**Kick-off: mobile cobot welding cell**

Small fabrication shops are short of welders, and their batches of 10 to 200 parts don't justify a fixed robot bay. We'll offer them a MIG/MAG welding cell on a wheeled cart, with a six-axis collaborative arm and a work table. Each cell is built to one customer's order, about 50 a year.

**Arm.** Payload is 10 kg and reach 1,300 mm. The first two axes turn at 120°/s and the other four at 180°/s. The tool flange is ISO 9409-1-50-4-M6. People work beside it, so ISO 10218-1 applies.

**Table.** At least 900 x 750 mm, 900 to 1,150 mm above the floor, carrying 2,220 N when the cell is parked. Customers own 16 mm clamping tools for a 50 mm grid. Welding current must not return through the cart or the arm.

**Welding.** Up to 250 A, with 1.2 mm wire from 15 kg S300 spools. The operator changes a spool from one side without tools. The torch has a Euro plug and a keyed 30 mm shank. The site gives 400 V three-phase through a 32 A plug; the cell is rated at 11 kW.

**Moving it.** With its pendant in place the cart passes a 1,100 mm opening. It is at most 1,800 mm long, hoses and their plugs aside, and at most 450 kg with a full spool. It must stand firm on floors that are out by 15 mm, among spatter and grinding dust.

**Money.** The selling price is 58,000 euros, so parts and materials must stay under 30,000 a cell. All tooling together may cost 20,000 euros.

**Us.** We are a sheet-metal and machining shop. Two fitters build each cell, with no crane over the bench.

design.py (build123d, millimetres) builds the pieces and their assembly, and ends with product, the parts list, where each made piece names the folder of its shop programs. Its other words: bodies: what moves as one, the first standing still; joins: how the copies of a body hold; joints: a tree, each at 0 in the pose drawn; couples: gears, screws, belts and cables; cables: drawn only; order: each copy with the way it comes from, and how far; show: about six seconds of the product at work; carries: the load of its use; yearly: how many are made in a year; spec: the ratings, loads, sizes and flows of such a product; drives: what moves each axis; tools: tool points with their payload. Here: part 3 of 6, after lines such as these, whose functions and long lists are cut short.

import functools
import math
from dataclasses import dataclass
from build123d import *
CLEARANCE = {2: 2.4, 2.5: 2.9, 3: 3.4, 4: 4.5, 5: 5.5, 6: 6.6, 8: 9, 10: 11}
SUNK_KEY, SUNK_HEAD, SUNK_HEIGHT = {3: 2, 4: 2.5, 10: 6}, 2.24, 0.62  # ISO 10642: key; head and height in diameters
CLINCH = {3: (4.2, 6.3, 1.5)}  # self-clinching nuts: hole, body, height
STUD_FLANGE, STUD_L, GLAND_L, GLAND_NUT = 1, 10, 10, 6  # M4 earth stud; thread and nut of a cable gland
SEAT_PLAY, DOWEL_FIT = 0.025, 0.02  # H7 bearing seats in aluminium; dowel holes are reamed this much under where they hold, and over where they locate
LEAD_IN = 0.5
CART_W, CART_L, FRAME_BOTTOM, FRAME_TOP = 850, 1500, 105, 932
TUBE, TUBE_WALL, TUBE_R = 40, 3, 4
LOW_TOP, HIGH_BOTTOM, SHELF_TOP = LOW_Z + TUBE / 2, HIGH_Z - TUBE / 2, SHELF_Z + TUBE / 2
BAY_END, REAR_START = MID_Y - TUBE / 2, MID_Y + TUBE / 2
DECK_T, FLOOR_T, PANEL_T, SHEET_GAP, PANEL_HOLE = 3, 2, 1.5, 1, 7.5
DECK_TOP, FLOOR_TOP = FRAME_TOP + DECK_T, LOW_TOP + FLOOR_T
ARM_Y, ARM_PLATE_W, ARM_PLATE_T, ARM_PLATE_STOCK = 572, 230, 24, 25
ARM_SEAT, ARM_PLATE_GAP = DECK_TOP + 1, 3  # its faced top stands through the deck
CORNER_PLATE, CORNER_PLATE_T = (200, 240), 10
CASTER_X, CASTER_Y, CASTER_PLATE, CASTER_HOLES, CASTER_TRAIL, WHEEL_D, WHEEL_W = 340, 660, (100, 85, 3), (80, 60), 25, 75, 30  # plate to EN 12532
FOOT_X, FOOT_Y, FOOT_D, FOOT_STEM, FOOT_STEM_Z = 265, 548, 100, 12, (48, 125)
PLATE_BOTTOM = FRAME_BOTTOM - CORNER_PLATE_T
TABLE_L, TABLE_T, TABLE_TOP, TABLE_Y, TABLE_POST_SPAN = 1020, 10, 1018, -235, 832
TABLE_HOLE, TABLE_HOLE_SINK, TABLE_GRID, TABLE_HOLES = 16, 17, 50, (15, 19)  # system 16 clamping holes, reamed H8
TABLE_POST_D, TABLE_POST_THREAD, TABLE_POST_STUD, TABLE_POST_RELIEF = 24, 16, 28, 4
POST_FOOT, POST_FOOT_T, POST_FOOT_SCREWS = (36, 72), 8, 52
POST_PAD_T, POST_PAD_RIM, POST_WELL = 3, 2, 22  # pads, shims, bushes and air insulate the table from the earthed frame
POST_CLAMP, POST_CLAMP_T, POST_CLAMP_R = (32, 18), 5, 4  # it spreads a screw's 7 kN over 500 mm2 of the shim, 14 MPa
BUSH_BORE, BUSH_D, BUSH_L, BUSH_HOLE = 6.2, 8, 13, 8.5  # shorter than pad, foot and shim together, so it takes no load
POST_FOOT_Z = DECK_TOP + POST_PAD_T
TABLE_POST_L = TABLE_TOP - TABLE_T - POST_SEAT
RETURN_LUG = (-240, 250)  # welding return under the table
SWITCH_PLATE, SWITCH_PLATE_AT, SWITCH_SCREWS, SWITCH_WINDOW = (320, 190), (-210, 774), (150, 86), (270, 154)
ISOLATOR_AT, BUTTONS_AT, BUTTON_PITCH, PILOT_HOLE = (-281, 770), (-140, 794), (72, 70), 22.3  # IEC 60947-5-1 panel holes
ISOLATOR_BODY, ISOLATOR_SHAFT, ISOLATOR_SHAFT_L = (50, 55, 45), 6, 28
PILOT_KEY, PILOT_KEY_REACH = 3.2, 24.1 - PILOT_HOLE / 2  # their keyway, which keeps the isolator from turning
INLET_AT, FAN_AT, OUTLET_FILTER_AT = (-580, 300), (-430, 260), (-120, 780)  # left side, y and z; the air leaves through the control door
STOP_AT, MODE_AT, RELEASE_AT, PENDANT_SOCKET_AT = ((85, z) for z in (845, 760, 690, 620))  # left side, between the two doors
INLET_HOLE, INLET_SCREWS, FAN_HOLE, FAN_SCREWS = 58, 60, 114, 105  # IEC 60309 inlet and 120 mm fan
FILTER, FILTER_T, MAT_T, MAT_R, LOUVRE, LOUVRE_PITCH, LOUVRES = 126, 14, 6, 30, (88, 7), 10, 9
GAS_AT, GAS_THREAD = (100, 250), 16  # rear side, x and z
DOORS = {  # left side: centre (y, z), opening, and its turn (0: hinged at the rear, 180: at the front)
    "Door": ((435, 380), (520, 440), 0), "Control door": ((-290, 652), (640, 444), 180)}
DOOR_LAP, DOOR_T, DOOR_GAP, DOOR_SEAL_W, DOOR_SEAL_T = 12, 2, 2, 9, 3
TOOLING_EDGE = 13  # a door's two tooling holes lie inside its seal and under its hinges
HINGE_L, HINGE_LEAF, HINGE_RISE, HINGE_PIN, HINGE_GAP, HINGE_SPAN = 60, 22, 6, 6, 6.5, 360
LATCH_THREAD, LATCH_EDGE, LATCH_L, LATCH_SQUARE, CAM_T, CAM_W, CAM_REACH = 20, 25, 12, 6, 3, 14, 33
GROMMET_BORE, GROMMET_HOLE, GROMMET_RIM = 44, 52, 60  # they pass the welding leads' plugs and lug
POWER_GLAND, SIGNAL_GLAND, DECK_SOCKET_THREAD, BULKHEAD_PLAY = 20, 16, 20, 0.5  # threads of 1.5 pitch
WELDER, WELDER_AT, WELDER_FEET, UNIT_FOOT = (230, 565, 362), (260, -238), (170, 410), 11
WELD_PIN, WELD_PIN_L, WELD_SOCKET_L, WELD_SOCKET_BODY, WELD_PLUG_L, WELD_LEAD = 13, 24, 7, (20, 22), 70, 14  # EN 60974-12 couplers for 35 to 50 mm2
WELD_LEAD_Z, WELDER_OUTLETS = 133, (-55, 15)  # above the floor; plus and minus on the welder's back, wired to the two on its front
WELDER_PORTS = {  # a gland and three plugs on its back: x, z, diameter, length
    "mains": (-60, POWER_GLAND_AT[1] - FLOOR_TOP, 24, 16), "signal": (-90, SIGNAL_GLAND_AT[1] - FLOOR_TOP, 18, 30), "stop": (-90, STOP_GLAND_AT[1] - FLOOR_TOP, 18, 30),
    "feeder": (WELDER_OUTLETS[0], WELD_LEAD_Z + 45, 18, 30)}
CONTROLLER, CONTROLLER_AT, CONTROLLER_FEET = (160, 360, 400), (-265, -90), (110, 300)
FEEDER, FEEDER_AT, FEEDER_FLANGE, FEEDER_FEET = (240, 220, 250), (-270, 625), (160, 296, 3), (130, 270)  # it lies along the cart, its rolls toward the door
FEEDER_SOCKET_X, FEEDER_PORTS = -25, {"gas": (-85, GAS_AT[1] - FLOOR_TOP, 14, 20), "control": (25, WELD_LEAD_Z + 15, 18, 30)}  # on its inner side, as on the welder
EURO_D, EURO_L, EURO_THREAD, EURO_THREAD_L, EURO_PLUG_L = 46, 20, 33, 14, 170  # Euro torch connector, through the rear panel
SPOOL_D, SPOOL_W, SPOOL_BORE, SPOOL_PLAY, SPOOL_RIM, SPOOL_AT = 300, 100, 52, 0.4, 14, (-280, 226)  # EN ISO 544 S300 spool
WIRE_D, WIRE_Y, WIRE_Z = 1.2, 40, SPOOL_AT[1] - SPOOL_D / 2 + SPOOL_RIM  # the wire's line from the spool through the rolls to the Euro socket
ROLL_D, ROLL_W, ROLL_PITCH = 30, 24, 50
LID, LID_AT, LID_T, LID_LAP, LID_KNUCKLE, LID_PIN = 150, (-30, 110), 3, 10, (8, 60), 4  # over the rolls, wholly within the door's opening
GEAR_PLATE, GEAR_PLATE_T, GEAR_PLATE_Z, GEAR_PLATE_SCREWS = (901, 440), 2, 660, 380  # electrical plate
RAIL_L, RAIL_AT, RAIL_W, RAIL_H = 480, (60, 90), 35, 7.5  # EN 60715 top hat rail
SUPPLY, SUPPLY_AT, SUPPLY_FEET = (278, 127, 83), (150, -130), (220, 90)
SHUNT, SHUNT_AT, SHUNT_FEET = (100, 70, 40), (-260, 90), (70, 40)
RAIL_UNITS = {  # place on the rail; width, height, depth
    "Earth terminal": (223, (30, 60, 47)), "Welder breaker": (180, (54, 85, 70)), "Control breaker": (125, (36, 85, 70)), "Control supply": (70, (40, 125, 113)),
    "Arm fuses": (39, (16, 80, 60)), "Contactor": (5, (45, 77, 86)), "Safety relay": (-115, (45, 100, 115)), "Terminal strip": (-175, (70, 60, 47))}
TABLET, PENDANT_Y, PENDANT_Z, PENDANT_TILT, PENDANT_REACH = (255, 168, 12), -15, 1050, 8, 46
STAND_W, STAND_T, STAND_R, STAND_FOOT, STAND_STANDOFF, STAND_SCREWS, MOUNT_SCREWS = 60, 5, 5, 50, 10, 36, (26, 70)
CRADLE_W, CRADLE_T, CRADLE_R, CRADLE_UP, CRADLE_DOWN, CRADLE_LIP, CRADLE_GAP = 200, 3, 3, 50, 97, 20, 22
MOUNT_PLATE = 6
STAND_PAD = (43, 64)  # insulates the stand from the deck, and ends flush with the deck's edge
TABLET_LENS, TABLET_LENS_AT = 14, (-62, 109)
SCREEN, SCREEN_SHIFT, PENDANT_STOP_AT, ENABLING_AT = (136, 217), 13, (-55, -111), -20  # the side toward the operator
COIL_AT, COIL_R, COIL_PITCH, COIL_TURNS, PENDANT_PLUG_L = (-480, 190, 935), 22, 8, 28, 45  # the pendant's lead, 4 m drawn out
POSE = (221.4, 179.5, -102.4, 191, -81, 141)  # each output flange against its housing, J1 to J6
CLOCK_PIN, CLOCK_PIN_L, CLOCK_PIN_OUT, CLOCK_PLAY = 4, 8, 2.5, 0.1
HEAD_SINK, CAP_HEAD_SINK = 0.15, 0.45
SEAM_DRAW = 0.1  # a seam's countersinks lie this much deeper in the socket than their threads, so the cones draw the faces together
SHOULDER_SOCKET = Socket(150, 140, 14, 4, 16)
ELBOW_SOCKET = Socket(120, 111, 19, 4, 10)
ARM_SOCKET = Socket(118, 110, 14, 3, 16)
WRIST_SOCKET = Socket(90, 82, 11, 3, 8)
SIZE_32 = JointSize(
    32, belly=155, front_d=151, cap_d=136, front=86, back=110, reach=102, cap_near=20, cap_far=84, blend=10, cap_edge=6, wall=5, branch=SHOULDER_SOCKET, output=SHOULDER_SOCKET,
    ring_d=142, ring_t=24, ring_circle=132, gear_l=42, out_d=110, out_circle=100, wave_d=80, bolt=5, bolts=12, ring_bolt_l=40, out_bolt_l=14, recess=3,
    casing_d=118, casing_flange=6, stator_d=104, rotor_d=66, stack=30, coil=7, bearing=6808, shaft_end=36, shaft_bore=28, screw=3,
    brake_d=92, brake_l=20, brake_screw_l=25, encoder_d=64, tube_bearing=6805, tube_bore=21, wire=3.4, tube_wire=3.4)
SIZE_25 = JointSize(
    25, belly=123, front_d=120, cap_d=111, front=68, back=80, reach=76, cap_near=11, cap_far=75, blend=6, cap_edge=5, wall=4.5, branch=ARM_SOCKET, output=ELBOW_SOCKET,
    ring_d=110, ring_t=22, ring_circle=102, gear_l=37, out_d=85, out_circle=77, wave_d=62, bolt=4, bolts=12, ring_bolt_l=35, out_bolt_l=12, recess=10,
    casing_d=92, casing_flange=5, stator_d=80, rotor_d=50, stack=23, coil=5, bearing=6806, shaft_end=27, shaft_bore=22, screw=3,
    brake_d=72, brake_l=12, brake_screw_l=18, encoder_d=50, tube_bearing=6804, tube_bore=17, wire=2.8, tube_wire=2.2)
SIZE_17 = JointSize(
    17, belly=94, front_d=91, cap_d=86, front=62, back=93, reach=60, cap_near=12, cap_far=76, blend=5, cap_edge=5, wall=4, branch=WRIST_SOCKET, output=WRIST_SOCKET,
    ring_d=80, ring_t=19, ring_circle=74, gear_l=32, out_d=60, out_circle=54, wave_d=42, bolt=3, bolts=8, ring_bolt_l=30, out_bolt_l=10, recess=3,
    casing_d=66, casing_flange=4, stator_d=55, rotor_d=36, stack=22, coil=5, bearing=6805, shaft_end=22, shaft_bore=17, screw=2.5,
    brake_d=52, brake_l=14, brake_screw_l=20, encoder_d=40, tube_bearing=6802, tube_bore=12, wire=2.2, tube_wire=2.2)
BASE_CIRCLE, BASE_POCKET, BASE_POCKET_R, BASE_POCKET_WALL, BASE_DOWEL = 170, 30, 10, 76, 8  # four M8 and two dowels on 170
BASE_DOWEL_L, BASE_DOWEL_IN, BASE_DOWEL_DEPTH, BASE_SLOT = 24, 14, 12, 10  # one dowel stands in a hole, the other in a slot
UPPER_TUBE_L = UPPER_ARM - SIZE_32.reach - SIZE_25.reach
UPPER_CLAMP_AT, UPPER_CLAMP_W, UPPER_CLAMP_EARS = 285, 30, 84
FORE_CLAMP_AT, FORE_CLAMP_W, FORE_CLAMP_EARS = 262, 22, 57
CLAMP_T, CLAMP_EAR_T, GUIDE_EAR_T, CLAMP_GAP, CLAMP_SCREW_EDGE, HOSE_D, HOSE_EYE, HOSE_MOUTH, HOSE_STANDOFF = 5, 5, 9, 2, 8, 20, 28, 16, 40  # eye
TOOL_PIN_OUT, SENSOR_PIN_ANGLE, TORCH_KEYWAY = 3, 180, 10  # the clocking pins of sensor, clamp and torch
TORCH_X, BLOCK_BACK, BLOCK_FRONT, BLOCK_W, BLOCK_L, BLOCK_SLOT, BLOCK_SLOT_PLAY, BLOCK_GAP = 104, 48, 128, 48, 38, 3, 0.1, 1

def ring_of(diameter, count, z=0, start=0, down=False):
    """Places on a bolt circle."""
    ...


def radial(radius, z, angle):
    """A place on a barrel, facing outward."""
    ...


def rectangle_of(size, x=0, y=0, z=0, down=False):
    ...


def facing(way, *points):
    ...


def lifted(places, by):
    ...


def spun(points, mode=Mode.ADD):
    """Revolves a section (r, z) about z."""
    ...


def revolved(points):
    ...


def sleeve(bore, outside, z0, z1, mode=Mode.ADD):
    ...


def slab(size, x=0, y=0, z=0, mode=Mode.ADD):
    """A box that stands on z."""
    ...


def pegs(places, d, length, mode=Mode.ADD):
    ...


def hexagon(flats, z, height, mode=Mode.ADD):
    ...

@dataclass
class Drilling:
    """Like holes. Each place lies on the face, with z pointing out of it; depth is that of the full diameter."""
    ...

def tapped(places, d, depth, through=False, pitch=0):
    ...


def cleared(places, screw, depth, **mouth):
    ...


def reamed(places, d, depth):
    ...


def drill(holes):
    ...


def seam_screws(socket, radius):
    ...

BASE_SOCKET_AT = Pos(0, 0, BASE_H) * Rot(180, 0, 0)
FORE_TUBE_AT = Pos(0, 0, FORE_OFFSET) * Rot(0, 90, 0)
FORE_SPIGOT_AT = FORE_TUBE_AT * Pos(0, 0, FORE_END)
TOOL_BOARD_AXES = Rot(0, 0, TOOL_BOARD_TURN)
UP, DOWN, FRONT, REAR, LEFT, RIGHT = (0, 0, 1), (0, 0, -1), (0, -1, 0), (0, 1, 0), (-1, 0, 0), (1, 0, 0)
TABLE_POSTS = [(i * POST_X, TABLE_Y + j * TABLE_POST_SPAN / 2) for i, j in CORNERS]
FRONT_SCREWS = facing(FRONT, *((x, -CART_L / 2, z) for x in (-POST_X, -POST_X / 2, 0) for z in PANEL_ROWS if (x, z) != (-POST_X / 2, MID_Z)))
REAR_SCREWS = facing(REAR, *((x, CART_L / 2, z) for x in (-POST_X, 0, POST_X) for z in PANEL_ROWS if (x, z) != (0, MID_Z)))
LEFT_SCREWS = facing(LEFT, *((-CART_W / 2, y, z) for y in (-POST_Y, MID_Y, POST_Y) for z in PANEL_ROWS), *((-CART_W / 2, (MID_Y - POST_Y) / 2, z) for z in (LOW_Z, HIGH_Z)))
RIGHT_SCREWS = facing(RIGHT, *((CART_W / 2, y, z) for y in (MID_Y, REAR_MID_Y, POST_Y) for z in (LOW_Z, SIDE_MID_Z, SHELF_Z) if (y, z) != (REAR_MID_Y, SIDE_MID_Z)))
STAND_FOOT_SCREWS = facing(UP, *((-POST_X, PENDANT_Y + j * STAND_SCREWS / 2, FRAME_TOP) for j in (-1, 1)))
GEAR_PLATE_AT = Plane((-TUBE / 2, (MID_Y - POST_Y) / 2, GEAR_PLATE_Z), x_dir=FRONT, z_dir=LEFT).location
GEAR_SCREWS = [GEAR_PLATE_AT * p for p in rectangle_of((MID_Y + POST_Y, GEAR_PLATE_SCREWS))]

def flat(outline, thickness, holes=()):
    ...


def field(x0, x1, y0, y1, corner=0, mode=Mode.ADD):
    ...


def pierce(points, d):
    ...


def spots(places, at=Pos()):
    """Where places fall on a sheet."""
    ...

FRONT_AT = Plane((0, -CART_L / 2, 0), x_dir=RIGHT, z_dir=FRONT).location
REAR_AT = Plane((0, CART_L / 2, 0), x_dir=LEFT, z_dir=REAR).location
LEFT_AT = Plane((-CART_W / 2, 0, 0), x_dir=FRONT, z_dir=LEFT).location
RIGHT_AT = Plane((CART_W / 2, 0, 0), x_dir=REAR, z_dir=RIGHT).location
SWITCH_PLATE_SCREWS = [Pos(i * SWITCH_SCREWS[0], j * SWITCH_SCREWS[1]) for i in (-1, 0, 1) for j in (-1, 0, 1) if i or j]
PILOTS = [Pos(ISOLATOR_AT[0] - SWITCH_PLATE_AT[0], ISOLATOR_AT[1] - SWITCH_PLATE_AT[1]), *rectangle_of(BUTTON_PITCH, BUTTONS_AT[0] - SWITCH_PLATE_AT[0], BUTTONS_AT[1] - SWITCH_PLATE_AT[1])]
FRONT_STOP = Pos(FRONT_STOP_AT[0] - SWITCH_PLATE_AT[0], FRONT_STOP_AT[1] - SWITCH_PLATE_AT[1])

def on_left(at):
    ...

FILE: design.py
def arm_plate_holes():
    return [tapped(ring_of(BASE_CIRCLE, 4, ARM_PLATE_T, 45), 8, ARM_PLATE_T, through=True), reamed(ring_of(BASE_CIRCLE, 2, ARM_PLATE_T, 90), BASE_DOWEL - DOWEL_FIT, BASE_DOWEL_IN + 0.5)]


def make_arm_plate():
    with BuildSketch() as outline:
        RectangleRounded(ARM_PLATE_W, ARM_PLATE_W, 10)
    return flat(outline.sketch, ARM_PLATE_T, arm_plate_holes())


def corner_plate_holes():
    return [tapped(rectangle_of(CASTER_HOLES, CASTER_X - CART_W / 2, CASTER_Y - CART_L / 2, CORNER_PLATE_T), 8, CORNER_PLATE_T, through=True),
            tapped([Pos(FOOT_X - CART_W / 2, FOOT_Y - CART_L / 2, CORNER_PLATE_T)], FOOT_STEM, CORNER_PLATE_T, through=True)]


def make_corner_plate():
    with BuildSketch() as outline:
        field(-CORNER_PLATE[0], 0, -CORNER_PLATE[1], 0, TUBE_R)
    return flat(outline.sketch, CORNER_PLATE_T, corner_plate_holes())


def make_front_panel():
    with BuildSketch() as outline:
        field(-CART_W / 2, TUBE / 2, FRAME_BOTTOM, FRAME_TOP - 0.5, 2)
        pierce(spots(FRONT_SCREWS, FRONT_AT), PANEL_HOLE)
        with Locations(SWITCH_PLATE_AT):
            RectangleRounded(*SWITCH_WINDOW, 8, mode=Mode.SUBTRACT)
    return flat(outline.sketch, PANEL_T, front_panel_holes())


def front_panel_holes():
    return [Drilling([Pos(*SWITCH_PLATE_AT, PANEL_T) * p for p in SWITCH_PLATE_SCREWS], CLINCH[3][0], PANEL_T + 0.5)]


def make_switch_plate():
    with BuildSketch() as outline:
        RectangleRounded(*SWITCH_PLATE, 3)
        pierce(spots(SWITCH_PLATE_SCREWS), CLEARANCE[3])
        pierce(spots([*PILOTS, FRONT_STOP]), PILOT_HOLE)
        with Locations(PILOTS[0]):
            Rectangle(PILOT_KEY, PILOT_KEY_REACH, align=(Align.CENTER, Align.MIN), mode=Mode.SUBTRACT)
    return flat(outline.sketch, PANEL_T)


def make_right_panel():
    with BuildSketch() as outline:
        field(BAY_END, CART_L / 2, FRAME_BOTTOM, SHELF_TOP, 2)
        pierce(spots(RIGHT_SCREWS, RIGHT_AT), PANEL_HOLE)
    return flat(outline.sketch, PANEL_T)


def door_at(name):
    """Its inner face; x runs from the hinges to the latch."""
    centre, _, turn = DOORS[name]
    return on_left(centre) * Pos(0, 0, DOOR_GAP) * Rot(0, 0, turn)


def latch_on(name):
    return Pos(DOORS[name][1][0] / 2 - LATCH_EDGE, 0, DOOR_T)


OUTLET_FILTER_ON = on_left(OUTLET_FILTER_AT) * Pos(0, 0, DOOR_GAP + DOOR_T)


def door_tooling_holes(name):
    """The door is held by them on the router; the hinges' leaves then close them."""
    return [(TOOLING_EDGE - DOORS[name][1][0] / 2 - DOOR_LAP, j * HINGE_SPAN / 2) for j in (-1, 1)]

def make_door(name):
    """One opens on the spool and the feeder's rolls, the other on the switchgear and the controller."""
    with BuildSketch() as outline:
        RectangleRounded(*(size + 2 * DOOR_LAP for size in DOORS[name][1]), 8)
        pierce(spots([latch_on(name)]), LATCH_THREAD + BULKHEAD_PLAY)
        pierce(door_tooling_holes(name), CLEARANCE[4])
        if name == "Control door":
            pierce(spots([OUTLET_FILTER_ON], door_at(name)), FAN_HOLE)
            pierce(spots([OUTLET_FILTER_ON * p for p in rectangle_of((FAN_SCREWS, FAN_SCREWS))], door_at(name)), CLEARANCE[4])
    return flat(outline.sketch, DOOR_T)


def make_door_seal(name):
    """Stuck round the door's inner face, and squeezed by a third on the panel."""
    with BuildSketch() as outline:
        RectangleRounded(*(size + DOOR_LAP + DOOR_SEAL_W for size in DOORS[name][1]), DOOR_SEAL_W + 3)
        RectangleRounded(*(size + DOOR_LAP - DOOR_SEAL_W for size in DOORS[name][1]), 3, mode=Mode.SUBTRACT)
    return flat(outline.sketch, DOOR_SEAL_T)


def make_rear_panel():
    with BuildSketch() as outline:
        field(-CART_W / 2, CART_W / 2, FRAME_BOTTOM, FRAME_TOP - 0.5, 2)
        pierce(spots(REAR_SCREWS, REAR_AT), PANEL_HOLE)
        pierce([(-GAS_AT[0], GAS_AT[1])], GAS_THREAD + BULKHEAD_PLAY)
        pierce([(WIRE_Y - FEEDER_AT[0], FLOOR_TOP + WIRE_Z)], EURO_D + 4)
    return flat(outline.sketch, PANEL_T)


def make_left_panel():
    with BuildSketch() as outline:
        field(-CART_L / 2, CART_L / 2, FRAME_BOTTOM, FRAME_TOP - 0.5, 2)
        pierce(spots(LEFT_SCREWS, LEFT_AT), PANEL_HOLE)
        pierce(spots(map(on_left, (STOP_AT, MODE_AT, RELEASE_AT)), LEFT_AT), PILOT_HOLE)
        for at, d in ((PENDANT_SOCKET_AT, SIGNAL_GLAND + BULKHEAD_PLAY), (INLET_AT, INLET_HOLE), (FAN_AT, FAN_HOLE)):
            pierce(spots([on_left(at)], LEFT_AT), d)
        for at, pitch in ((INLET_AT, INLET_SCREWS), (FAN_AT, FAN_SCREWS)):
            pierce(spots([on_left(at) * p for p in rectangle_of((pitch, pitch))], LEFT_AT), CLEARANCE[4])
        for at, opening, _ in DOORS.values():
            with Locations(*spots([on_left(at)], LEFT_AT)):
                RectangleRounded(*opening, 3, mode=Mode.SUBTRACT)
    return flat(outline.sketch, PANEL_T)


def rail_screws(z):
    return [Pos(RAIL_AT[0] + x, RAIL_AT[1], z) for x in (15 - RAIL_L / 2, -35, RAIL_L / 2 - 15)]


EARTH_SCREW = Pos(350, -70, GEAR_PLATE_T)


def gear_unit_screws():
    return rectangle_of(SUPPLY_FEET, *SUPPLY_AT, down=True) + rectangle_of(SHUNT_FEET, *SHUNT_AT, down=True)


def make_electrical_plate():
    with BuildSketch() as outline:
        RectangleRounded(*GEAR_PLATE, 5)
        pierce(spots(GEAR_SCREWS, GEAR_PLATE_AT), PANEL_HOLE)
        pierce(spots([*gear_unit_screws(), *rail_screws(0), EARTH_SCREW]), CLEARANCE[4])
    return flat(outline.sketch, GEAR_PLATE_T)


# ================================================================ table
def table_screws(z):
    return [Pos(x, y - TABLE_Y, z) for x, y in TABLE_POSTS]


RETURN_SCREW = Pos(RETURN_LUG[0], RETURN_LUG[1] - TABLE_Y, 0) * Rot(180, 0, 0)


def table_holes():
    grid = lifted(GridLocations(TABLE_GRID, TABLE_GRID, *TABLE_HOLES).locations, TABLE_T)
    return [cleared(table_screws(TABLE_T), 10, TABLE_T, sink=SUNK_HEAD * 10 + 2 * HEAD_SINK), Drilling(grid, TABLE_HOLE, TABLE_T + 2, sink=TABLE_HOLE_SINK, ream=True),
            tapped([RETURN_SCREW], 8, TABLE_T, through=True)]


def make_table():
    with BuildSketch() as outline:
        RectangleRounded(CART_W, TABLE_L, 5)
    return flat(outline.sketch, TABLE_T, table_holes())


def table_post_section():
    r, thread = TABLE_POST_D / 2, TABLE_POST_THREAD / 2
    return [(0, -TABLE_POST_STUD), (thread, -TABLE_POST_STUD, 1.4), (thread, -TABLE_POST_RELIEF), (thread - 1.4, -TABLE_POST_RELIEF), (thread - 1.4, 0), (r, 0, LEAD_IN), (r, TABLE_POST_L, LEAD_IN), (0, TABLE_POST_L)]


def table_post_holes():
    return [tapped([Pos(0, 0, TABLE_POST_L)], 10, 18), Drilling([radial(TABLE_POST_D / 2, 14, 0)], 6, TABLE_POST_D + 0.5)]  # tommy bar hole


def make_table_post():
    with BuildPart() as post:
        spun(table_post_section())
        drill(table_post_holes())
    return post.part


def post_screws(z):
    return [Pos(0, j * POST_FOOT_SCREWS / 2, z) for j in (-1, 1)]


def post_foot_holes():
    return [tapped([Pos(0, 0, POST_FOOT_T)], TABLE_POST_THREAD, POST_FOOT_T, through=True), Drilling(post_screws(POST_FOOT_T), BUSH_HOLE, POST_FOOT_T + 0.5)]


def make_post_foot():
    with BuildSketch() as outline:
        RectangleRounded(*POST_FOOT, 8)
    return flat(outline.sketch, POST_FOOT_T, post_foot_holes())


def make_post_pad():
    with BuildSketch() as outline:
        RectangleRounded(*(size + 2 * POST_PAD_RIM for size in POST_FOOT), 8 + POST_PAD_RIM)
        pierce([(0, 0)], TABLE_POST_THREAD + 1)
        pierce(spots(post_screws(0)), BUSH_HOLE)
    return flat(outline.sketch, POST_PAD_T)


def make_post_shim():
    """Between a foot and each of its two clamps."""
    with BuildSketch() as outline:
        RectangleRounded(*(size + 2 * POST_PAD_RIM for size in POST_CLAMP), POST_CLAMP_R + POST_PAD_RIM)
        pierce([(0, 0)], BUSH_HOLE)
    return flat(outline.sketch, POST_PAD_T)


def make_post_clamp():
    with BuildSketch() as outline:
        RectangleRounded(*POST_CLAMP, POST_CLAMP_R)
        pierce([(0, 0)], CLEARANCE[6])
    return flat(outline.sketch, POST_CLAMP_T)


def make_post_bush():
    with BuildPart() as bush:
        sleeve(BUSH_BORE, BUSH_D, 0, BUSH_L)
    return bush.part


# ================================================================ pendant
def folded(corners, thickness, radius, width):
    """Sheet bent along a centre line in xz, and as wide as given along y."""
    with BuildPart() as sheet:
        with BuildSketch(Plane.XZ):
            with BuildLine():
                FilletPolyline(*corners, radius=radius + thickness / 2)
            trace(line_width=thickness)
        extrude(amount=width / 2, both=True)
    return sheet.part


STAND_AT = Pos(-CART_W / 2 - STAND_STANDOFF, PENDANT_Y, POST_FOOT_Z)
STAND_H = PENDANT_Z - POST_FOOT_Z + 25
MOUNT_AT = Plane((-CART_W / 2 - STAND_STANDOFF, PENDANT_Y, PENDANT_Z), x_dir=FRONT, z_dir=LEFT).location
CRADLE_ON_MOUNT = Pos(0, 0, PENDANT_REACH) * Rot(-PENDANT_TILT, 0, 0)


def stand_holes():
    """In the foot, and in the upright."""
    return [STAND_AT.inverse() * p for p in STAND_FOOT_SCREWS], [STAND_AT.inverse() * MOUNT_AT * Pos(i * MOUNT_SCREWS[0] / 2, 0, -STAND_T) * Rot(180, 0, 0) for i in (-1, 1)]


def make_stand_pad():
    """Under the flat of the pendant stand's foot."""
    with BuildSketch() as outline:
        RectangleRounded(*STAND_PAD, POST_PAD_RIM)
        pierce([(0, j * STAND_SCREWS / 2) for j in (-1, 1)], BUSH_HOLE)
    return flat(outline.sketch, POST_PAD_T)


def make_pendant_stand():
    foot, back = stand_holes()
    with BuildPart() as stand:
        add(folded([(STAND_FOOT, STAND_T / 2), (STAND_T / 2, STAND_T / 2), (STAND_T / 2, STAND_H)], STAND_T, STAND_R, STAND_W))
        pegs(foot, BUSH_HOLE, POST_FOOT_Z - FRAME_TOP + STAND_T, Mode.SUBTRACT)
        pegs(lifted(back, -STAND_T), CLEARANCE[5], STAND_T, Mode.SUBTRACT)
    return stand.part


def cradle_screws(z):
    return [Pos(0, j * MOUNT_SCREWS[1] / 2, z) for j in (-1, 1)]


def cradle_holes():
    return [cleared(cradle_screws(CRADLE_T), 4, CRADLE_T, sink=SUNK_HEAD * 4 + 2 * HEAD_SINK)]


def make_pendant_cradle():
    """Its x runs down the tablet's back."""
    low, lip = CRADLE_DOWN + CRADLE_T / 2, CRADLE_GAP + 1.5 * CRADLE_T
    with BuildPart() as cradle:
        add(folded([(-CRADLE_UP, CRADLE_T / 2), (low, CRADLE_T / 2), (low, lip), (CRADLE_DOWN - CRADLE_LIP, lip)], CRADLE_T, CRADLE_R, CRADLE_W))
        drill(cradle_holes())
    return cradle.part


def make_pendant_mount():
    with BuildPart() as mount:
        spun([(0, 0), (22, 0), (22, 9, 1), (14, 9), (14, PENDANT_REACH - 12), (0, PENDANT_REACH - 12)])
        pegs([Pos(i * MOUNT_SCREWS[0] / 2, 0) for i in (-1, 1)], 5, 8, Mode.SUBTRACT)
        with Locations((0, 0, PENDANT_REACH - 18)):
            Sphere(16)
        with BuildSketch(Plane(CRADLE_ON_MOUNT)):
            SlotOverall(MOUNT_SCREWS[1] + 16, 44)
            with GridLocations(MOUNT_SCREWS[1], 0, 2, 1):
                Circle(2, mode=Mode.SUBTRACT)
        extrude(amount=-MOUNT_PLATE)
        pegs([radial(0, 20, 0)], 10, 52)
        pegs([radial(52, 20, 0)], 26, 14)
    return mount.part


def make_tablet():
    with BuildPart() as tablet:
        with BuildSketch():
            RectangleRounded(TABLET[1], TABLET[0], 12)
        extrude(amount=TABLET[2])
        chamfer(tablet.faces().sort_by(Axis.Z)[0].edges(), 1.5)
        slab((*SCREEN, 0.5), y=SCREEN_SHIFT, z=TABLET[2] - 0.5, mode=Mode.SUBTRACT)
        pegs([Pos(*TABLET_LENS_AT, -1)], TABLET_LENS, 1)  # the camera's ring and lens, on its back
        pegs([Pos(*TABLET_LENS_AT, -1)], TABLET_LENS - 5, 0.6, Mode.SUBTRACT)
    return tablet.part


def make_pendant_stop():
    return revolved([(0, 0), (10, 0), (10, 6), (7, 6), (7, 12), (14, 12), (14, 20, 3), (0, 20)])


def make_enabling_switch():
    with BuildPart() as key:
        slab((40, 8, 5))
        fillet(key.edges().filter_by(Axis.Y).group_by(Axis.Z)[-1], 3)
    return key.part


def make_pendant_socket():
    """With the coiled lead's plug on it."""
    r = SIGNAL_GLAND / 2
    return revolved([(0, -GLAND_L), (r, -GLAND_L), (r, 0), (11, 0), (11, 3), (8, 3), (8, 8), (10, 8, 1), (10, 24, 1), (8, 24), (8, 36), (5, PENDANT_PLUG_L), (0, PENDANT_PLUG_L)])


# ================================================================ casters and feet, bought
CASTER_TOP, WHEEL_AT = PLATE_BOTTOM - CASTER_PLATE[2], Pos(CASTER_TRAIL, 0, WHEEL_D / 2) * Rot(90, 0, 0)


def make_caster_plate():
    with BuildPart() as plate:
        with BuildSketch(Plane.XY.offset(CASTER_TOP)):
            RectangleRounded(*CASTER_PLATE[:2], 8)
            pierce(spots(rectangle_of(CASTER_HOLES)), CLEARANCE[8])
        extrude(amount=CASTER_PLATE[2])
        spun([(0, CASTER_TOP), (27, CASTER_TOP), (27, CASTER_TOP - 6, 2), (6, CASTER_TOP - 6), (6, CASTER_TOP - 12.2), (11, CASTER_TOP - 12.2), (11, CASTER_TOP - 15), (0, CASTER_TOP - 15)])
    return plate.part


def make_caster_fork():
    top, axle, inside = CASTER_TOP - 6.1, (CASTER_TRAIL, WHEEL_D / 2), WHEEL_W / 2 + 3
    with BuildPart() as fork:
        with BuildSketch(Plane.XZ):
            with BuildLine():
                Polyline((axle[0] + 11, axle[1]), (32, top - 1), (-22, top - 1), (-20, top - 20), (axle[0] - 9, axle[1] - 7))
                ThreePointArc((axle[0] - 9, axle[1] - 7), (axle[0] + 4, axle[1] - 11), (axle[0] + 11, axle[1]))
            make_face()
        extrude(amount=inside + 2.5, both=True)
        slab((100, 2 * inside, top - 6), mode=Mode.SUBTRACT)
        sleeve(0, 58, top - 6, top)
        sleeve(0, 12.1, top - 6, top, Mode.SUBTRACT)
        pegs(lifted([WHEEL_AT], -inside - 6), 10, 2 * inside + 12)
        with BuildSketch(Plane.XZ):  # brake pedal
            Polygon((27, top - 6), (34, top - 9), (78, top - 10), (78, top - 7), (35, top - 6), (28, top - 2), align=None)
        extrude(amount=14, both=True)
    return fork.part


def make_caster_hub():
    half = WHEEL_W / 2
    return revolved([(5.05, -half - 2.9), (10, -half - 2.9), (10, 4 - half), (22, 4 - half), (27, -half), (27, half), (22, half - 4), (10, half - 4), (10, half + 2.9), (5.05, half + 2.9)])


def make_caster_tyre():
    with BuildPart() as tyre:
        sleeve(54, WHEEL_D, -WHEEL_W / 2, WHEEL_W / 2)
        fillet(tyre.edges().filter_by(GeomType.CIRCLE).group_by(SortBy.RADIUS)[-1], 8)
    return tyre.part


def make_foot_pad():
    with BuildPart() as pad:
        spun([(0, 0), (FOOT_D / 2, 0, 1), (FOOT_D / 2, 10), (16, 28), (9, 30), (9, 36), (0, 36)])
        hexagon(19, 36, FOOT_STEM_Z[0] - 36)
    return pad.part


def make_foot_stem():
    low, high = FOOT_STEM_Z
    return revolved([(0, low), (FOOT_STEM / 2, low), (FOOT_STEM / 2, high, 1), (0, high)])


# ================================================================ the doors' hinges and latches, bought
def hinge_leaf(side, thickness, *knuckles):
    """A leaf along the whole hinge, and its knuckles, each from z0 to z1."""
    root = HINGE_RISE + 0.2
    slab((HINGE_LEAF - root, thickness, HINGE_L), side * (HINGE_LEAF + root) / 2, -thickness / 2, -HINGE_L / 2)
    for z0, z1 in knuckles:
        slab((root + 1, thickness, z1 - z0), side * (root + 1) / 2, -thickness / 2, z0)
        sleeve(0, 2 * HINGE_RISE - 0.4, z0, z1)


def make_hinge_pin_leaf():
    with BuildPart() as leaf:
        hinge_leaf(1, HINGE_RISE, (-HINGE_L / 2, -HINGE_L / 4), (HINGE_L / 4, HINGE_L / 2))
        sleeve(0, HINGE_PIN, -HINGE_L / 2, HINGE_L / 2)
    return leaf.part


def make_hinge_door_leaf():
    with BuildPart() as leaf:
        hinge_leaf(-1, HINGE_RISE - DOOR_GAP - DOOR_T, (0.1 - HINGE_L / 4, HINGE_L / 4 - 0.1))
        sleeve(0, HINGE_PIN + 0.1, -HINGE_L / 2, HINGE_L / 2, Mode.SUBTRACT)
    return leaf.part


def make_latch_body():
    return revolved([(5.05, -LATCH_L), (LATCH_THREAD / 2, -LATCH_L), (LATCH_THREAD / 2, 0), (14, 0), (14, 4, 1), (5.05, 4)])


def make_latch_knob():
    with BuildPart() as knob:
        spun([(0, -LATCH_L - 0.1), (5, -LATCH_L - 0.1), (5, 4.1), (10, 4.1), (10, 8, 1), (0, 8)])
        with BuildSketch(Plane.XY.offset(7)):
            SlotOverall(36, 7)
        extrude(amount=15, taper=4)
        slab((8, 2, 14), z=8, mode=Mode.SUBTRACT)  # keyhole
        slab((LATCH_SQUARE, LATCH_SQUARE, CAM_T), z=-LATCH_L - CAM_T)
        sleeve(0, 4, -LATCH_L - CAM_T, -LATCH_L + 7, Mode.SUBTRACT)
    return knob.part


def make_latch_cam():
    """Its cranked end turns behind the panel."""
    z = -LATCH_L - CAM_T - 0.1
    with BuildPart() as cam:
        slab((CAM_REACH + CAM_W / 2, CAM_W, CAM_T), (CAM_REACH - CAM_W / 2) / 2, z=z)
        slab((12, CAM_W, -z - DOOR_T - DOOR_GAP - PANEL_T), CAM_REACH - 6, z=z)
        chamfer(cam.faces().sort_by(Axis.Z)[-1].edges().filter_by(Axis.X), 1, 3)
        slab((LATCH_SQUARE + 0.1, LATCH_SQUARE + 0.1, CAM_T), z=z, mode=Mode.SUBTRACT)
    return cam.part


# ================================================================ welder, feeder and controls, bought
def unit_feet(size):
    pegs(rectangle_of(size), 30, UNIT_FOOT)
    pegs(rectangle_of(size), 6, UNIT_FOOT + 2, Mode.SUBTRACT)


WELDER_FACE, WELDER_KNEE, WELDER_LEAN, WELDER_BEZEL, WELDER_SEAM = -WELDER[1] / 2, 224, 12, 36, 1.5
WELDER_SOCKETS = [Plane((x, WELDER_FACE + 8, 188), z_dir=FRONT).location for x in (-80, 80, -36, 6)]
WELDER_PANEL_AT = Plane((0, WELDER_FACE + 8, WELDER_KNEE), x_dir=RIGHT, z_dir=FRONT).location * Rot(-WELDER_LEAN, 0, 0) * Pos(0, 68, 0)


def on_welder_back(x, z):
    return Plane((x, WELDER[1] / 2, z), z_dir=REAR).location


def on_feeder_side(x, z):
    return Plane((x, -FEEDER[1] / 2, z), z_dir=FRONT).location


WELDER_OUTLET_PLACES, FEEDER_SOCKET = [on_welder_back(x, WELD_LEAD_Z) for x in WELDER_OUTLETS], on_feeder_side(FEEDER_SOCKET_X, WELD_LEAD_Z)


def add_ports(face, ports, sockets):
    """The glands, nipples and plugs on a unit's face, and the seats of its welding sockets."""
    for x, z, d, length in ports.values():
        pegs([face(x, z)], d + 4, 4)
        pegs([face(x, z)], d, length)
    pegs(lifted(sockets, -WELD_SOCKET_BODY[1]), *WELD_SOCKET_BODY, Mode.SUBTRACT)


def make_welder():
    w, length, top = WELDER[0], WELDER[1], WELDER[2] + UNIT_FOOT
    nose = WELDER_FACE + (top - WELDER_KNEE) * math.tan(math.radians(WELDER_LEAN))
    with BuildPart() as case:
        with BuildSketch(Plane.YZ) as side:
            Polygon((WELDER_FACE, UNIT_FOOT), (length / 2, UNIT_FOOT), (length / 2, top), (nose, top), (WELDER_FACE, WELDER_KNEE), align=None)
            fillet(side.vertices().group_by(Axis.Y)[-1], 16)
        extrude(amount=w / 2, both=True)
        fillet([e for f in case.faces().filter_by(Axis.X) for e in f.edges()], 6)
        slab((w - 24, 16, WELDER_KNEE - 24), y=WELDER_FACE, z=24, mode=Mode.SUBTRACT)
        with Locations(WELDER_PANEL_AT):
            slab((w - 24, 120, 20), mode=Mode.SUBTRACT)
        for k in range(9):  # front grille
            slab((w - 44, 36, 8), y=WELDER_FACE, z=36 + 14 * k, mode=Mode.SUBTRACT)
        for i in (-1, 1):  # its two ribs, and the bezel's screws under it
            slab((3, 10, 124), i * 62, WELDER_FACE + 13, 34)
            pegs(facing(REAR, (i * 88, WELDER_FACE + 8, 30)), 7, 3, Mode.SUBTRACT)
            pegs([WELDER_PANEL_AT * Pos(i * 88, 72, -2)], 9, 14, Mode.SUBTRACT)  # and those at its upper corners
        seam = [(WELDER_FACE + WELDER_BEZEL, UNIT_FOOT), (WELDER_FACE + WELDER_BEZEL, WELDER_KNEE), (nose + WELDER_BEZEL, top)]
        with BuildSketch(Plane.YZ.offset(-w / 2), Plane.YZ.offset(w / 2)):  # seam between the front bezel and the case
            Polygon(*((y + WELDER_SEAM, z) for y, z in seam), *seam[::-1], align=None)
        extrude(amount=WELDER_SEAM, both=True, mode=Mode.SUBTRACT)
        slab((w, WELDER_SEAM, WELDER_SEAM), y=seam[-1][0] + WELDER_SEAM / 2, z=top - WELDER_SEAM, mode=Mode.SUBTRACT)
        with Locations(*((i * w / 2, WELDER_FACE + y, 66 + 13 * k) for i in (-1, 1) for y in (82, 182) for k in range(12))):  # louvres
            Box(8, 76, 5, mode=Mode.SUBTRACT)
        pegs([p for i in (-1, 1) for p in facing((i, 0, 0), (i * w / 2, WELDER_FACE + WELDER_BEZEL + 14, 30), *((i * w / 2, length / 2 - 14, z) for z in (30, top - 50)))], 8, 2)
        with BuildSketch(Plane.YZ):  # bow handle
            with BuildLine():
                Spline((-120, top - 4), (-85, top + 62), (40, top + 62), (160, top - 4))
                Line((160, top - 4), (135, top - 4))
                Spline((135, top - 4), (35, top + 48), (-75, top + 48), (-100, top - 4))
                Line((-100, top - 4), (-120, top - 4))
            make_face()
        extrude(amount=14, both=True)
        pegs(WELDER_SOCKETS[3:], 30, 14)
        add_ports(on_welder_back, WELDER_PORTS, WELDER_SOCKETS[:2] + WELDER_OUTLET_PLACES)
        unit_feet(WELDER_FEET)
    return case.part


def make_welder_panel():
    with BuildPart() as panel:
        slab((WELDER[0] - 26, 118, 2))
        pegs([Pos(x, y, 2) for x in (-70, 70) for y in (-28, 0, 28)], 11, 1.5)
    return panel.part


def make_welder_cover():
    """The clear flap over the panel, with its two hinge lugs and its finger notch."""
    w, h, deep, z = WELDER[0] - 16, 128, 14, 8 * math.cos(math.radians(WELDER_LEAN))
    with BuildPart() as cover:  # drawn shut, as part of the welder
        with BuildSketch(Plane.XY.offset(z)):
            RectangleRounded(w, h, 8)
        extrude(amount=deep)
        chamfer(cover.faces().sort_by(Axis.Z)[-1].edges(), 2)
        slab((w - 8, h - 8, deep - 2), z=z, mode=Mode.SUBTRACT)
        for i in (-1, 1):
            slab((14, 10, 9), i * 62, h / 2 + 4, z)
        pegs([Pos(0, -h / 2 - 10, z + 5)], 26, deep, Mode.SUBTRACT)
    return cover.part


def make_welder_knob():
    return revolved([(0, 0), (12, 0), (11, 16, 1.5), (0, 16)])


def make_welding_socket():
    r, (body, depth) = WELD_PIN / 2, WELD_SOCKET_BODY
    floor = WELD_SOCKET_L - WELD_PIN_L - 2
    return revolved([(0, -depth), (body / 2, -depth), (body / 2, 0), (13, 0), (13, WELD_SOCKET_L, 1), (r, WELD_SOCKET_L), (r, floor), (0, floor)])


def make_welding_plug():
    """A brass pin in a rubber boot; a part of a turn draws it tight in its socket."""
    r = WELD_PIN / 2
    return revolved([(0, -WELD_PIN_L), (r, -WELD_PIN_L, 1), (r, 0), (11, 0), (11, 2), (14, 2, 1), (14, 45), (WELD_LEAD / 2 + 2, WELD_PLUG_L), (0, WELD_PLUG_L)])


def make_controller():
    w, length, h = CONTROLLER
    with BuildPart() as case:
        slab(CONTROLLER, z=UNIT_FOOT)
        fillet(case.edges().filter_by(Axis.Y), 8)
        with Locations(*((-w / 2, 0, 90 + 20 * k) for k in range(8))):
            Box(6, length - 120, 8, mode=Mode.SUBTRACT)
        unit_feet(CONTROLLER_FEET)
    return case.part


SPOOL_ON_FEEDER = Pos(SPOOL_AT[0], WIRE_Y, SPOOL_AT[1]) * Rot(-90, 0, 0) * Pos(0, 0, -SPOOL_W / 2)
EURO_ON_FEEDER = Pos(0, WIRE_Y) * radial(FEEDER[0] / 2 + EURO_L, WIRE_Z, 0)
LID_HINGE = Pos(LID_AT[0] + (LID + LID_KNUCKLE[0]) / 2 + 0.2, (FEEDER[1] + LID_KNUCKLE[0]) / 2 + 0.2, LID_AT[1])


def make_wire_feeder():
    """Four-roll feeder with its gas valve, Euro socket and spool hub."""
    (length, w, h), room, floor = FEEDER, LID - 2 * LID_LAP, WIRE_Y - ROLL_W / 2
    knuckle, span = LID_KNUCKLE
    with BuildPart() as case:
        slab(FEEDER, z=FEEDER_FLANGE[2])
        fillet(case.edges().filter_by(Axis.X).group_by(Axis.Z)[-1], 10)
        slab(FEEDER_FLANGE)
        pegs(rectangle_of(FEEDER_FEET), CLEARANCE[6], FEEDER_FLANGE[2], Mode.SUBTRACT)
        slab((room, w / 2 - floor, room), LID_AT[0], (w / 2 + floor) / 2, LID_AT[1] - room / 2, Mode.SUBTRACT)  # the room of the rolls
        pegs([Pos(0, WIRE_Y) * radial(-length / 2, WIRE_Z, 0)], 3, length, Mode.SUBTRACT)  # the wire's guides
        for i in (-1, 1):  # each pair of rolls under its pressure arm and knob; they are drawn at rest, as part of the feeder
            x = LID_AT[0] + i * ROLL_PITCH / 2
            pegs(facing(REAR, *((x, floor, WIRE_Z + j * (ROLL_D + WIRE_D) / 2) for j in (-1, 1))), ROLL_D, ROLL_W)
            slab((ROLL_PITCH - 6, ROLL_W, 12), x, floor + ROLL_W / 2, WIRE_Z + ROLL_D + 3)
            pegs([Pos(x, WIRE_Y, WIRE_Z + ROLL_D + 15)], 18, 28)
        with Locations(LID_HINGE):  # the lid's pin, between two lugs
            Cylinder(LID_PIN / 2, 2 * span)
            with Locations(*((0, -0.5, j * 0.75 * span) for j in (-1, 1))):
                Box(knuckle, knuckle + 1, span / 2)
        slab((-SPOOL_AT[0] - length / 2 + 60, 12, 80), x=(SPOOL_AT[0] - length / 2 - 20) / 2, y=WIRE_Y - SPOOL_W / 2 - 6, z=FEEDER_FLANGE[2] + h - 80)
        pegs([SPOOL_ON_FEEDER], SPOOL_BORE - SPOOL_PLAY, SPOOL_W + 2 * SPOOL_PLAY)
        pegs([SPOOL_ON_FEEDER], 40, SPOOL_W + 18)
        pegs(lifted([EURO_ON_FEEDER], -EURO_L), EURO_D, EURO_L)  # the socket's insulating collar
        pegs([EURO_ON_FEEDER], EURO_THREAD, EURO_THREAD_L)
        add_ports(on_feeder_side, FEEDER_PORTS, [FEEDER_SOCKET])
    return case.part


def make_feeder_lid():
    """About its hinge; it swings out through the door's opening."""
    knuckle, span = LID_KNUCKLE[0], LID_KNUCKLE[1] - 0.2
    y = (LID_T - knuckle) / 2 - 0.1
    with BuildPart() as lid:
        slab((LID, LID_T, LID), -(LID + knuckle) / 2 - 0.2, y, -LID / 2)
        slab((knuckle, LID_T - 0.2, span), -knuckle / 2, y + 0.1, -span / 2)
        sleeve(0, knuckle, -span / 2, span / 2)
        sleeve(0, LID_PIN + 0.1, -span / 2, span / 2, Mode.SUBTRACT)
        pegs(facing(REAR, (15 - LID, y, 0)), 16, 14)  # knob
    return lid.part


def make_torch_plug():
    """The hose's Euro plug, with its ring nut and bend protector."""
    r = EURO_THREAD / 2
    return revolved([(r, 0), (24, 0, 1), (24, 26, 1), (20, 26), (20, 100), (HOSE_D / 2 + 2, EURO_PLUG_L), (0, EURO_PLUG_L), (0, EURO_THREAD_L + 1), (r, EURO_THREAD_L + 1)])


def make_spool():
    r, bore = SPOOL_D / 2, SPOOL_BORE / 2
    return revolved([(bore, 0), (r, 0), (r, 5), (r - SPOOL_RIM, 5), (r - SPOOL_RIM, SPOOL_W - 5), (r, SPOOL_W - 5), (r, SPOOL_W), (bore, SPOOL_W)])


def make_spool_nut():
    return revolved([(20, 0), (40, 0), (40, 16, 1), (20, 16)])


def make_pilot_head(*face):
    """The head of a 22 mm panel device; face is the outline of what stands in front of the panel."""
    return revolved([(0, -18), (11, -18), (11, 0), *face])


def make_push_button():
    return make_pilot_head((14.5, 0), (14.5, 9, 1), (12, 9), (12, 11, 1), (0, 11))


def make_stop_button():
    return make_pilot_head((14.5, 0), (14.5, 10), (9, 10), (9, 18), (20, 18), (20, 28, 4), (0, 28))


def make_key_switch():
    with BuildPart() as head:
        add(make_pilot_head((14.5, 0), (14.5, 9, 1), (10, 9), (10, 20, 1), (0, 20)))
        slab((2, 9, 8), z=12, mode=Mode.SUBTRACT)
    return head.part


def make_legend_plate():
    with BuildSketch() as outline:
        field(-19, 19, -30, 18, 2)
        pierce([(0, 0)], PILOT_HOLE)
    return flat(outline.sketch, 1)


def make_contact_block(size):
    """Screws on the head from behind the panel."""
    with BuildPart() as block:
        sleeve(0, 30, -20, 0)
        slab(size, z=-20 - size[2])
        sleeve(0, 22, -19, 0, Mode.SUBTRACT)
    return block.part


def make_isolator_body():
    with BuildPart() as body:
        add(make_contact_block(ISOLATOR_BODY))
        sleeve(0, ISOLATOR_SHAFT + 0.2, -ISOLATOR_SHAFT_L, 0, Mode.SUBTRACT)
    return body.part


def make_isolator_plate():
    with BuildPart() as plate:
        with BuildSketch():
            RectangleRounded(66, 70, 6)
        extrude(amount=12)
        slab((PILOT_KEY - 0.3, 2 * PILOT_KEY_REACH - 22.6, PANEL_T - 0.1), y=11, z=0.1 - PANEL_T)
        spun([(0, -18), (11, -18), (11, 1), (31, 1), (31, 26, 1), (26, 26), (26, 14), (0, 14)])
        spun([(0, 4), (7, 4), (7, 7), (5.05, 7), (5.05, 14), (0, 14)], Mode.SUBTRACT)
        sleeve(0, ISOLATOR_SHAFT + 0.2, -18, 4, Mode.SUBTRACT)
    return plate.part


def make_isolator_knob():
    with BuildPart() as knob:
        spun([(0, 4.1), (6.9, 4.1), (6.9, 6.9), (5, 6.9), (5, 14.1), (25.5, 14.1), (25.5, 27, 1), (0, 27)])
        sleeve(0, ISOLATOR_SHAFT, -ISOLATOR_SHAFT_L, 5)  # its square end in the switch's cam is drawn round
        with BuildSketch(Plane.XY.offset(26.5)):
            with Locations((0, -7)):
                SlotOverall(58, 15, rotation=90)
        extrude(amount=17, taper=4)
    return knob.part


def make_inlet():
    with BuildPart() as inlet:
        with BuildSketch():
            RectangleRounded(INLET_SCREWS + 15, INLET_SCREWS + 15, 6)
        extrude(amount=9)
        spun([(0, -30), (INLET_HOLE / 2 - 1, -30), (INLET_HOLE / 2 - 1, 1), (35, 1), (35, 55, 1), (32, 55), (32, 12), (0, 12)])
        pegs(ring_of(36, 5, 12, 90), 6, 34)
        pegs(rectangle_of((INLET_SCREWS, INLET_SCREWS)), 4, 8, Mode.SUBTRACT)
    return inlet.part


def make_fan():
    with BuildPart() as fan:
        slab((120, 120, 25), z=-25)
        sleeve(44, FAN_HOLE, -25, 0, Mode.SUBTRACT)
        for k in range(3):
            with Locations(Rot(0, 0, 30 + 60 * k)):
                slab((FAN_HOLE + 2, 12, 3), z=-25)
        pegs(rectangle_of((FAN_SCREWS, FAN_SCREWS), z=-25), CLEARANCE[4], 25, Mode.SUBTRACT)
    return fan.part


def mat_outline():
    with BuildSketch() as outline:
        RectangleRounded(FAN_HOLE + 2, FAN_HOLE + 2, MAT_R)
    return outline.sketch

def make_fan_filter():
    """Its louvres slope down and outward, and shed sparks and wire."""
    drop = FILTER_T - MAT_T
    with BuildPart() as grille:  # the louvres snap off for a new mat; they are drawn in one piece with their base
        slab((FILTER, FILTER, FILTER_T))
        chamfer(grille.faces().sort_by(Axis.Z)[-1].edges(), 2)
        extrude(mat_outline(), MAT_T, mode=Mode.SUBTRACT)
        with BuildSketch(Plane.YZ):
            with GridLocations(LOUVRE_PITCH, 0, LOUVRES, 1):
                Polygon((0, MAT_T), (LOUVRE[1], MAT_T), (LOUVRE[1] - drop, FILTER_T), (-drop, FILTER_T), align=None)
        extrude(amount=LOUVRE[0] / 2, both=True, mode=Mode.SUBTRACT)
        pegs(rectangle_of((FAN_SCREWS, FAN_SCREWS)), 4, 10, Mode.SUBTRACT)
    return grille.part


def make_filter_mat():
    return flat(mat_outline(), MAT_T)


def make_gas_coupling():
    return revolved([(3, -24), (GAS_THREAD / 2, -24), (GAS_THREAD / 2, 0), (12, 0), (12, 26, 1), (3, 26)])


def make_grommet(sheet):
    rim, hole = GROMMET_RIM / 2, GROMMET_HOLE / 2
    return revolved([(GROMMET_BORE / 2, -3), (hole + 1.5, -3, 1), (hole + 1.5, 0), (hole, 0), (hole, sheet), (rim, sheet), (rim, sheet + 3, 1), (GROMMET_BORE / 2, sheet + 3)])


def make_deck_socket():
    """Angled socket through the deck, with the arm cable's plug on it."""
    with BuildPart() as socket:
        sleeve(0, DECK_SOCKET_THREAD, -16, 0)
        sleeve(0, 28, 0, 24)
        pegs(facing(REAR, (0, 0, 13)), 22, 50)
    return socket.part


def make_lug(screw, thickness):
    with BuildPart() as lug:
        with BuildSketch():
            SlotCenterPoint((1.5 * screw, 0), (3 * screw, 0), 2.2 * screw)
            pierce([(0, 0)], CLEARANCE[screw])
        extrude(amount=thickness)
        pegs([radial(2 * screw, 0.9 * screw, 0)], 1.7 * screw, 2.5 * screw)
    return lug.part


def make_din_rail():
    with BuildPart() as rail:
        slab((RAIL_L, RAIL_W - 8, RAIL_H))
        slab((RAIL_L, RAIL_W, 1), z=RAIL_H - 1)
        slab((RAIL_L, RAIL_W - 10, RAIL_H), z=1, mode=Mode.SUBTRACT)
        pegs([Pos(-RAIL_AT[0], -RAIL_AT[1]) * p for p in rail_screws(0)], CLEARANCE[4], 1, Mode.SUBTRACT)
    return rail.part


def make_rail_unit(name):
    w, h, depth = RAIL_UNITS[name][1]
    with BuildPart() as unit:
        slab((w, h, 0.7 * depth), z=4)
        slab((w, 45, depth - 4), z=4)
        slab((w, RAIL_W, 1), z=RAIL_H - 1, mode=Mode.SUBTRACT)
        slab((w, RAIL_W - 3, RAIL_H), mode=Mode.SUBTRACT)
    return unit.part


def make_plate_unit(size, feet):
    with BuildPart() as unit:
        slab(size)
        with GridLocations(0, 12, 1, int(size[1] / 12) - 1):
            slab((size[0] - 30, 5, 4), z=size[2] - 4, mode=Mode.SUBTRACT)
        pegs(rectangle_of(feet), 4, 8, Mode.SUBTRACT)
    return unit.part


# ================================================================ where the links stand
def output_of(housing, s, turn):
    return housing * Pos(0, 0, s.flange_z) * Rot(0, 0, turn)


def driven_from(socket, s, turn):
    """The place of a housing whose output flange sits in that socket."""
    return socket * output_of(Pos(), s, turn).inverse()


def seated_on(spigot, s):
    """The place of a housing whose branch sits on that spigot."""
    return spigot * s.socket_at.inverse()


BASE_AT = Pos(0, ARM_Y, ARM_SEAT)
J1 = driven_from(BASE_AT * BASE_SOCKET_AT, SIZE_32, POSE[0])
J2 = driven_from(J1 * SIZE_32.socket_at, SIZE_32, POSE[1])
UPPER_AT = J2 * SIZE_32.socket_at * Rot(180, 0, 0)
J3 = seated_on(UPPER_AT * Pos(0, 0, UPPER_TUBE_L), SIZE_25)
FORE_AT = output_of(J3, SIZE_25, POSE[2])
J4 = seated_on(FORE_AT * FORE_SPIGOT_AT, SIZE_17)
J5 = seated_on(output_of(J4, SIZE_17, POSE[3]), SIZE_17)
J6 = seated_on(output_of(J5, SIZE_17, POSE[4]), SIZE_17)
TOOL_AT = output_of(J6, SIZE_17, POSE[5])
TORCH_AT = TOOL_AT * Pos(TORCH_X, 0, 0)
UPPER_CLAMP = UPPER_AT * Pos(0, 0, UPPER_CLAMP_AT)
FORE_CLAMP = FORE_AT * FORE_TUBE_AT * Pos(0, 0, FORE_CLAMP_AT) * Rot(0, 0, 180)

# The ranges are the bare arm's. With torch and hose on, the controller holds J1 to 120 each way and J6 between -100 and 180,
# which keeps the hose off the wrist, and it checks the torch against the links; that window isn't listed here
# The controller stores each axis's whole turns, and the brakes keep that count true while the cell is off.
AXES = {  # size, housing, its turn, the housing's body, the output's body, range, degrees a second
    "J1": (SIZE_32, J1, POSE[0], "shoulder", "cart", (-360, 360), 120),
    "J2": (SIZE_32, J2, POSE[1], "upper arm", "shoulder", (-360, 360), 120),
    "J3": (SIZE_25, J3, POSE[2], "upper arm", "forearm", (-340 - POSE[2], -20 - POSE[2]), 180),  # 160 each way from straight
    "J4": (SIZE_17, J4, POSE[3], "forearm", "wrist 1", (-360, 360), 180),
    "J5": (SIZE_17, J5, POSE[4], "wrist 1", "wrist 2", (-360, 360), 180),
    "J6": (SIZE_17, J6, POSE[5], "wrist 2", "tool", (-360, 360), 180)}
LANES = {  # the frame beyond each joint along whose y the harness's strands lie side by side
    "J1": BASE_AT, "J2": J1, "J3": FORE_AT * Rot(0, 0, 180), "J4": J5, "J5": J6, "J6": TOOL_AT * TOOL_BOARD_AXES * Rot(0, 0, -90)}
LINKS = ["cart", "shoulder", "upper arm", "forearm", "wrist 1", "wrist 2", "tool"]
# Rated and peak, N m. Rated: the motor's watts at full speed through the gear at 70 %, and no more than the gear's mean torque.
# Peak: the gear's repeated peak torque, which speeds the arm up and slows it.
TORQUES = {32: (280, 430), 25: (140, 200), 17: (40, 70)}
PEAK_AMPS = {32: 30, 25: 21, 17: 8}  # in the motor's phases at the peak torque; each drive board's bridge is built for it
BUS_AMPS, WRIST_AMPS = 30, 15  # the arm supply's limit, and the fuse on the elbow board's outlet

# ================================================================ copies, joins and order of assembly
places, bodies, joins, order, joints, couples, drives = {}, {link: [] for link in LINKS}, [], [], [], [], []


def fit(name, body, *at):
    """Enters copies of a piece, and gives their names."""
    known = places.setdefault(name, [])
    names = [f"{name}-{len(known) + k + 1}" for k in range(len(at))]
    known += at
    bodies.setdefault(body, []).extend(names)
    return names


def way(at, sign=1):
    return [round(sign * v, 6) for v in at.z_axis.direction]


def point(at, x=0, y=0, z=0):
    return [round(v, 3) for v in (at * Pos(x, y, z)).position]


def put(names, coming=None, travel=40):
    return {"put": names, "from": list(coming), "travel": travel} if coming else {"put": names}


def fasten(name, body, at, travel=45):
    """Screws, each along its own axis; those that lie parallel go in one step. In the arm they are class 12.9 (countersunk: 10.9), with thread locker."""
    steps = {}
    for copy, place in zip(fit(name, body, *at), at):
        steps.setdefault(tuple(round(v, 3) + 0 for v in way(place)), put([], way(place), travel))["put"].append(copy)
    return list(steps.values())


def fasten_aside(name, body, at, travel, aside):
    """Screws that are brought in sideways, and then along their own axis."""
    return [{"put": [copy], "path": [way(place, travel), list(side)]} for copy, place, side in zip(fit(name, body, *at), at, aside)]


def join(kind, first, *others):
    joins.extend([first[0], other, kind] for names in others for other in names)
    return first


def group(name, *steps):
    order.append({"group": name, "steps": list(steps)})
    return [f"@{name}"]


def hinge(name, on, moves, at, sign=1, **more):
    joints.append({"name": name, "type": "hinge", "on": on, "moves": moves, "at": point(at), "axis": way(at, sign), **more})


def cap_screw(d, length):
    return f"Cap screw M{d}x{length}"


def clock_pin(socket, at, body, spigot):
    place = at * radial(socket.spigot / 2 + CLOCK_PIN_OUT - CLOCK_PIN_L, socket.row, 0)
    return put(join("press", fit("Clocking pin", body, place), spigot), way(place), 15)


def tool_pin(places, holder):
    """A clocking pin, pressed into a piece of the torch holder."""
    return put(join("press", fit("Clocking pin", "tool", *lifted(places, TOOL_PIN_OUT - CLOCK_PIN_L)), holder), way(places[0]), 15)


BAND_NAMES = {SHOULDER_SOCKET: "Shoulder band", ELBOW_SOCKET: "Elbow band", ARM_SOCKET: "Upper arm band", WRIST_SOCKET: "Wrist band"}
PLUG_NAMES = {"supply": "Tool power plug", "bus end": "Tool bus plug", "button": "Signal plug", "socket": "Encoder plug"}


def close_seam(socket, at, body, link):
    screws = lifted([at * p for p in seam_screws(socket, socket.seat / 2)], SEAM_DRAW / 2 - HEAD_SINK)
    order.extend(fasten(f"Countersunk screw M{socket.screw}x{socket.screw_length}", body, screws, 35))
    order.append({"put": join("press", fit(BAND_NAMES[socket], body, at), link), "in_place": "opened"})


def lanes_of(axis):
    """A joint's frame, turned so that its y runs across the strands."""
    at = AXES[axis][1]
    row = (at.inverse() * LANES[axis]).y_axis.direction
    return at * Rot(0, 0, math.degrees(math.atan2(-row.X, row.Y)))
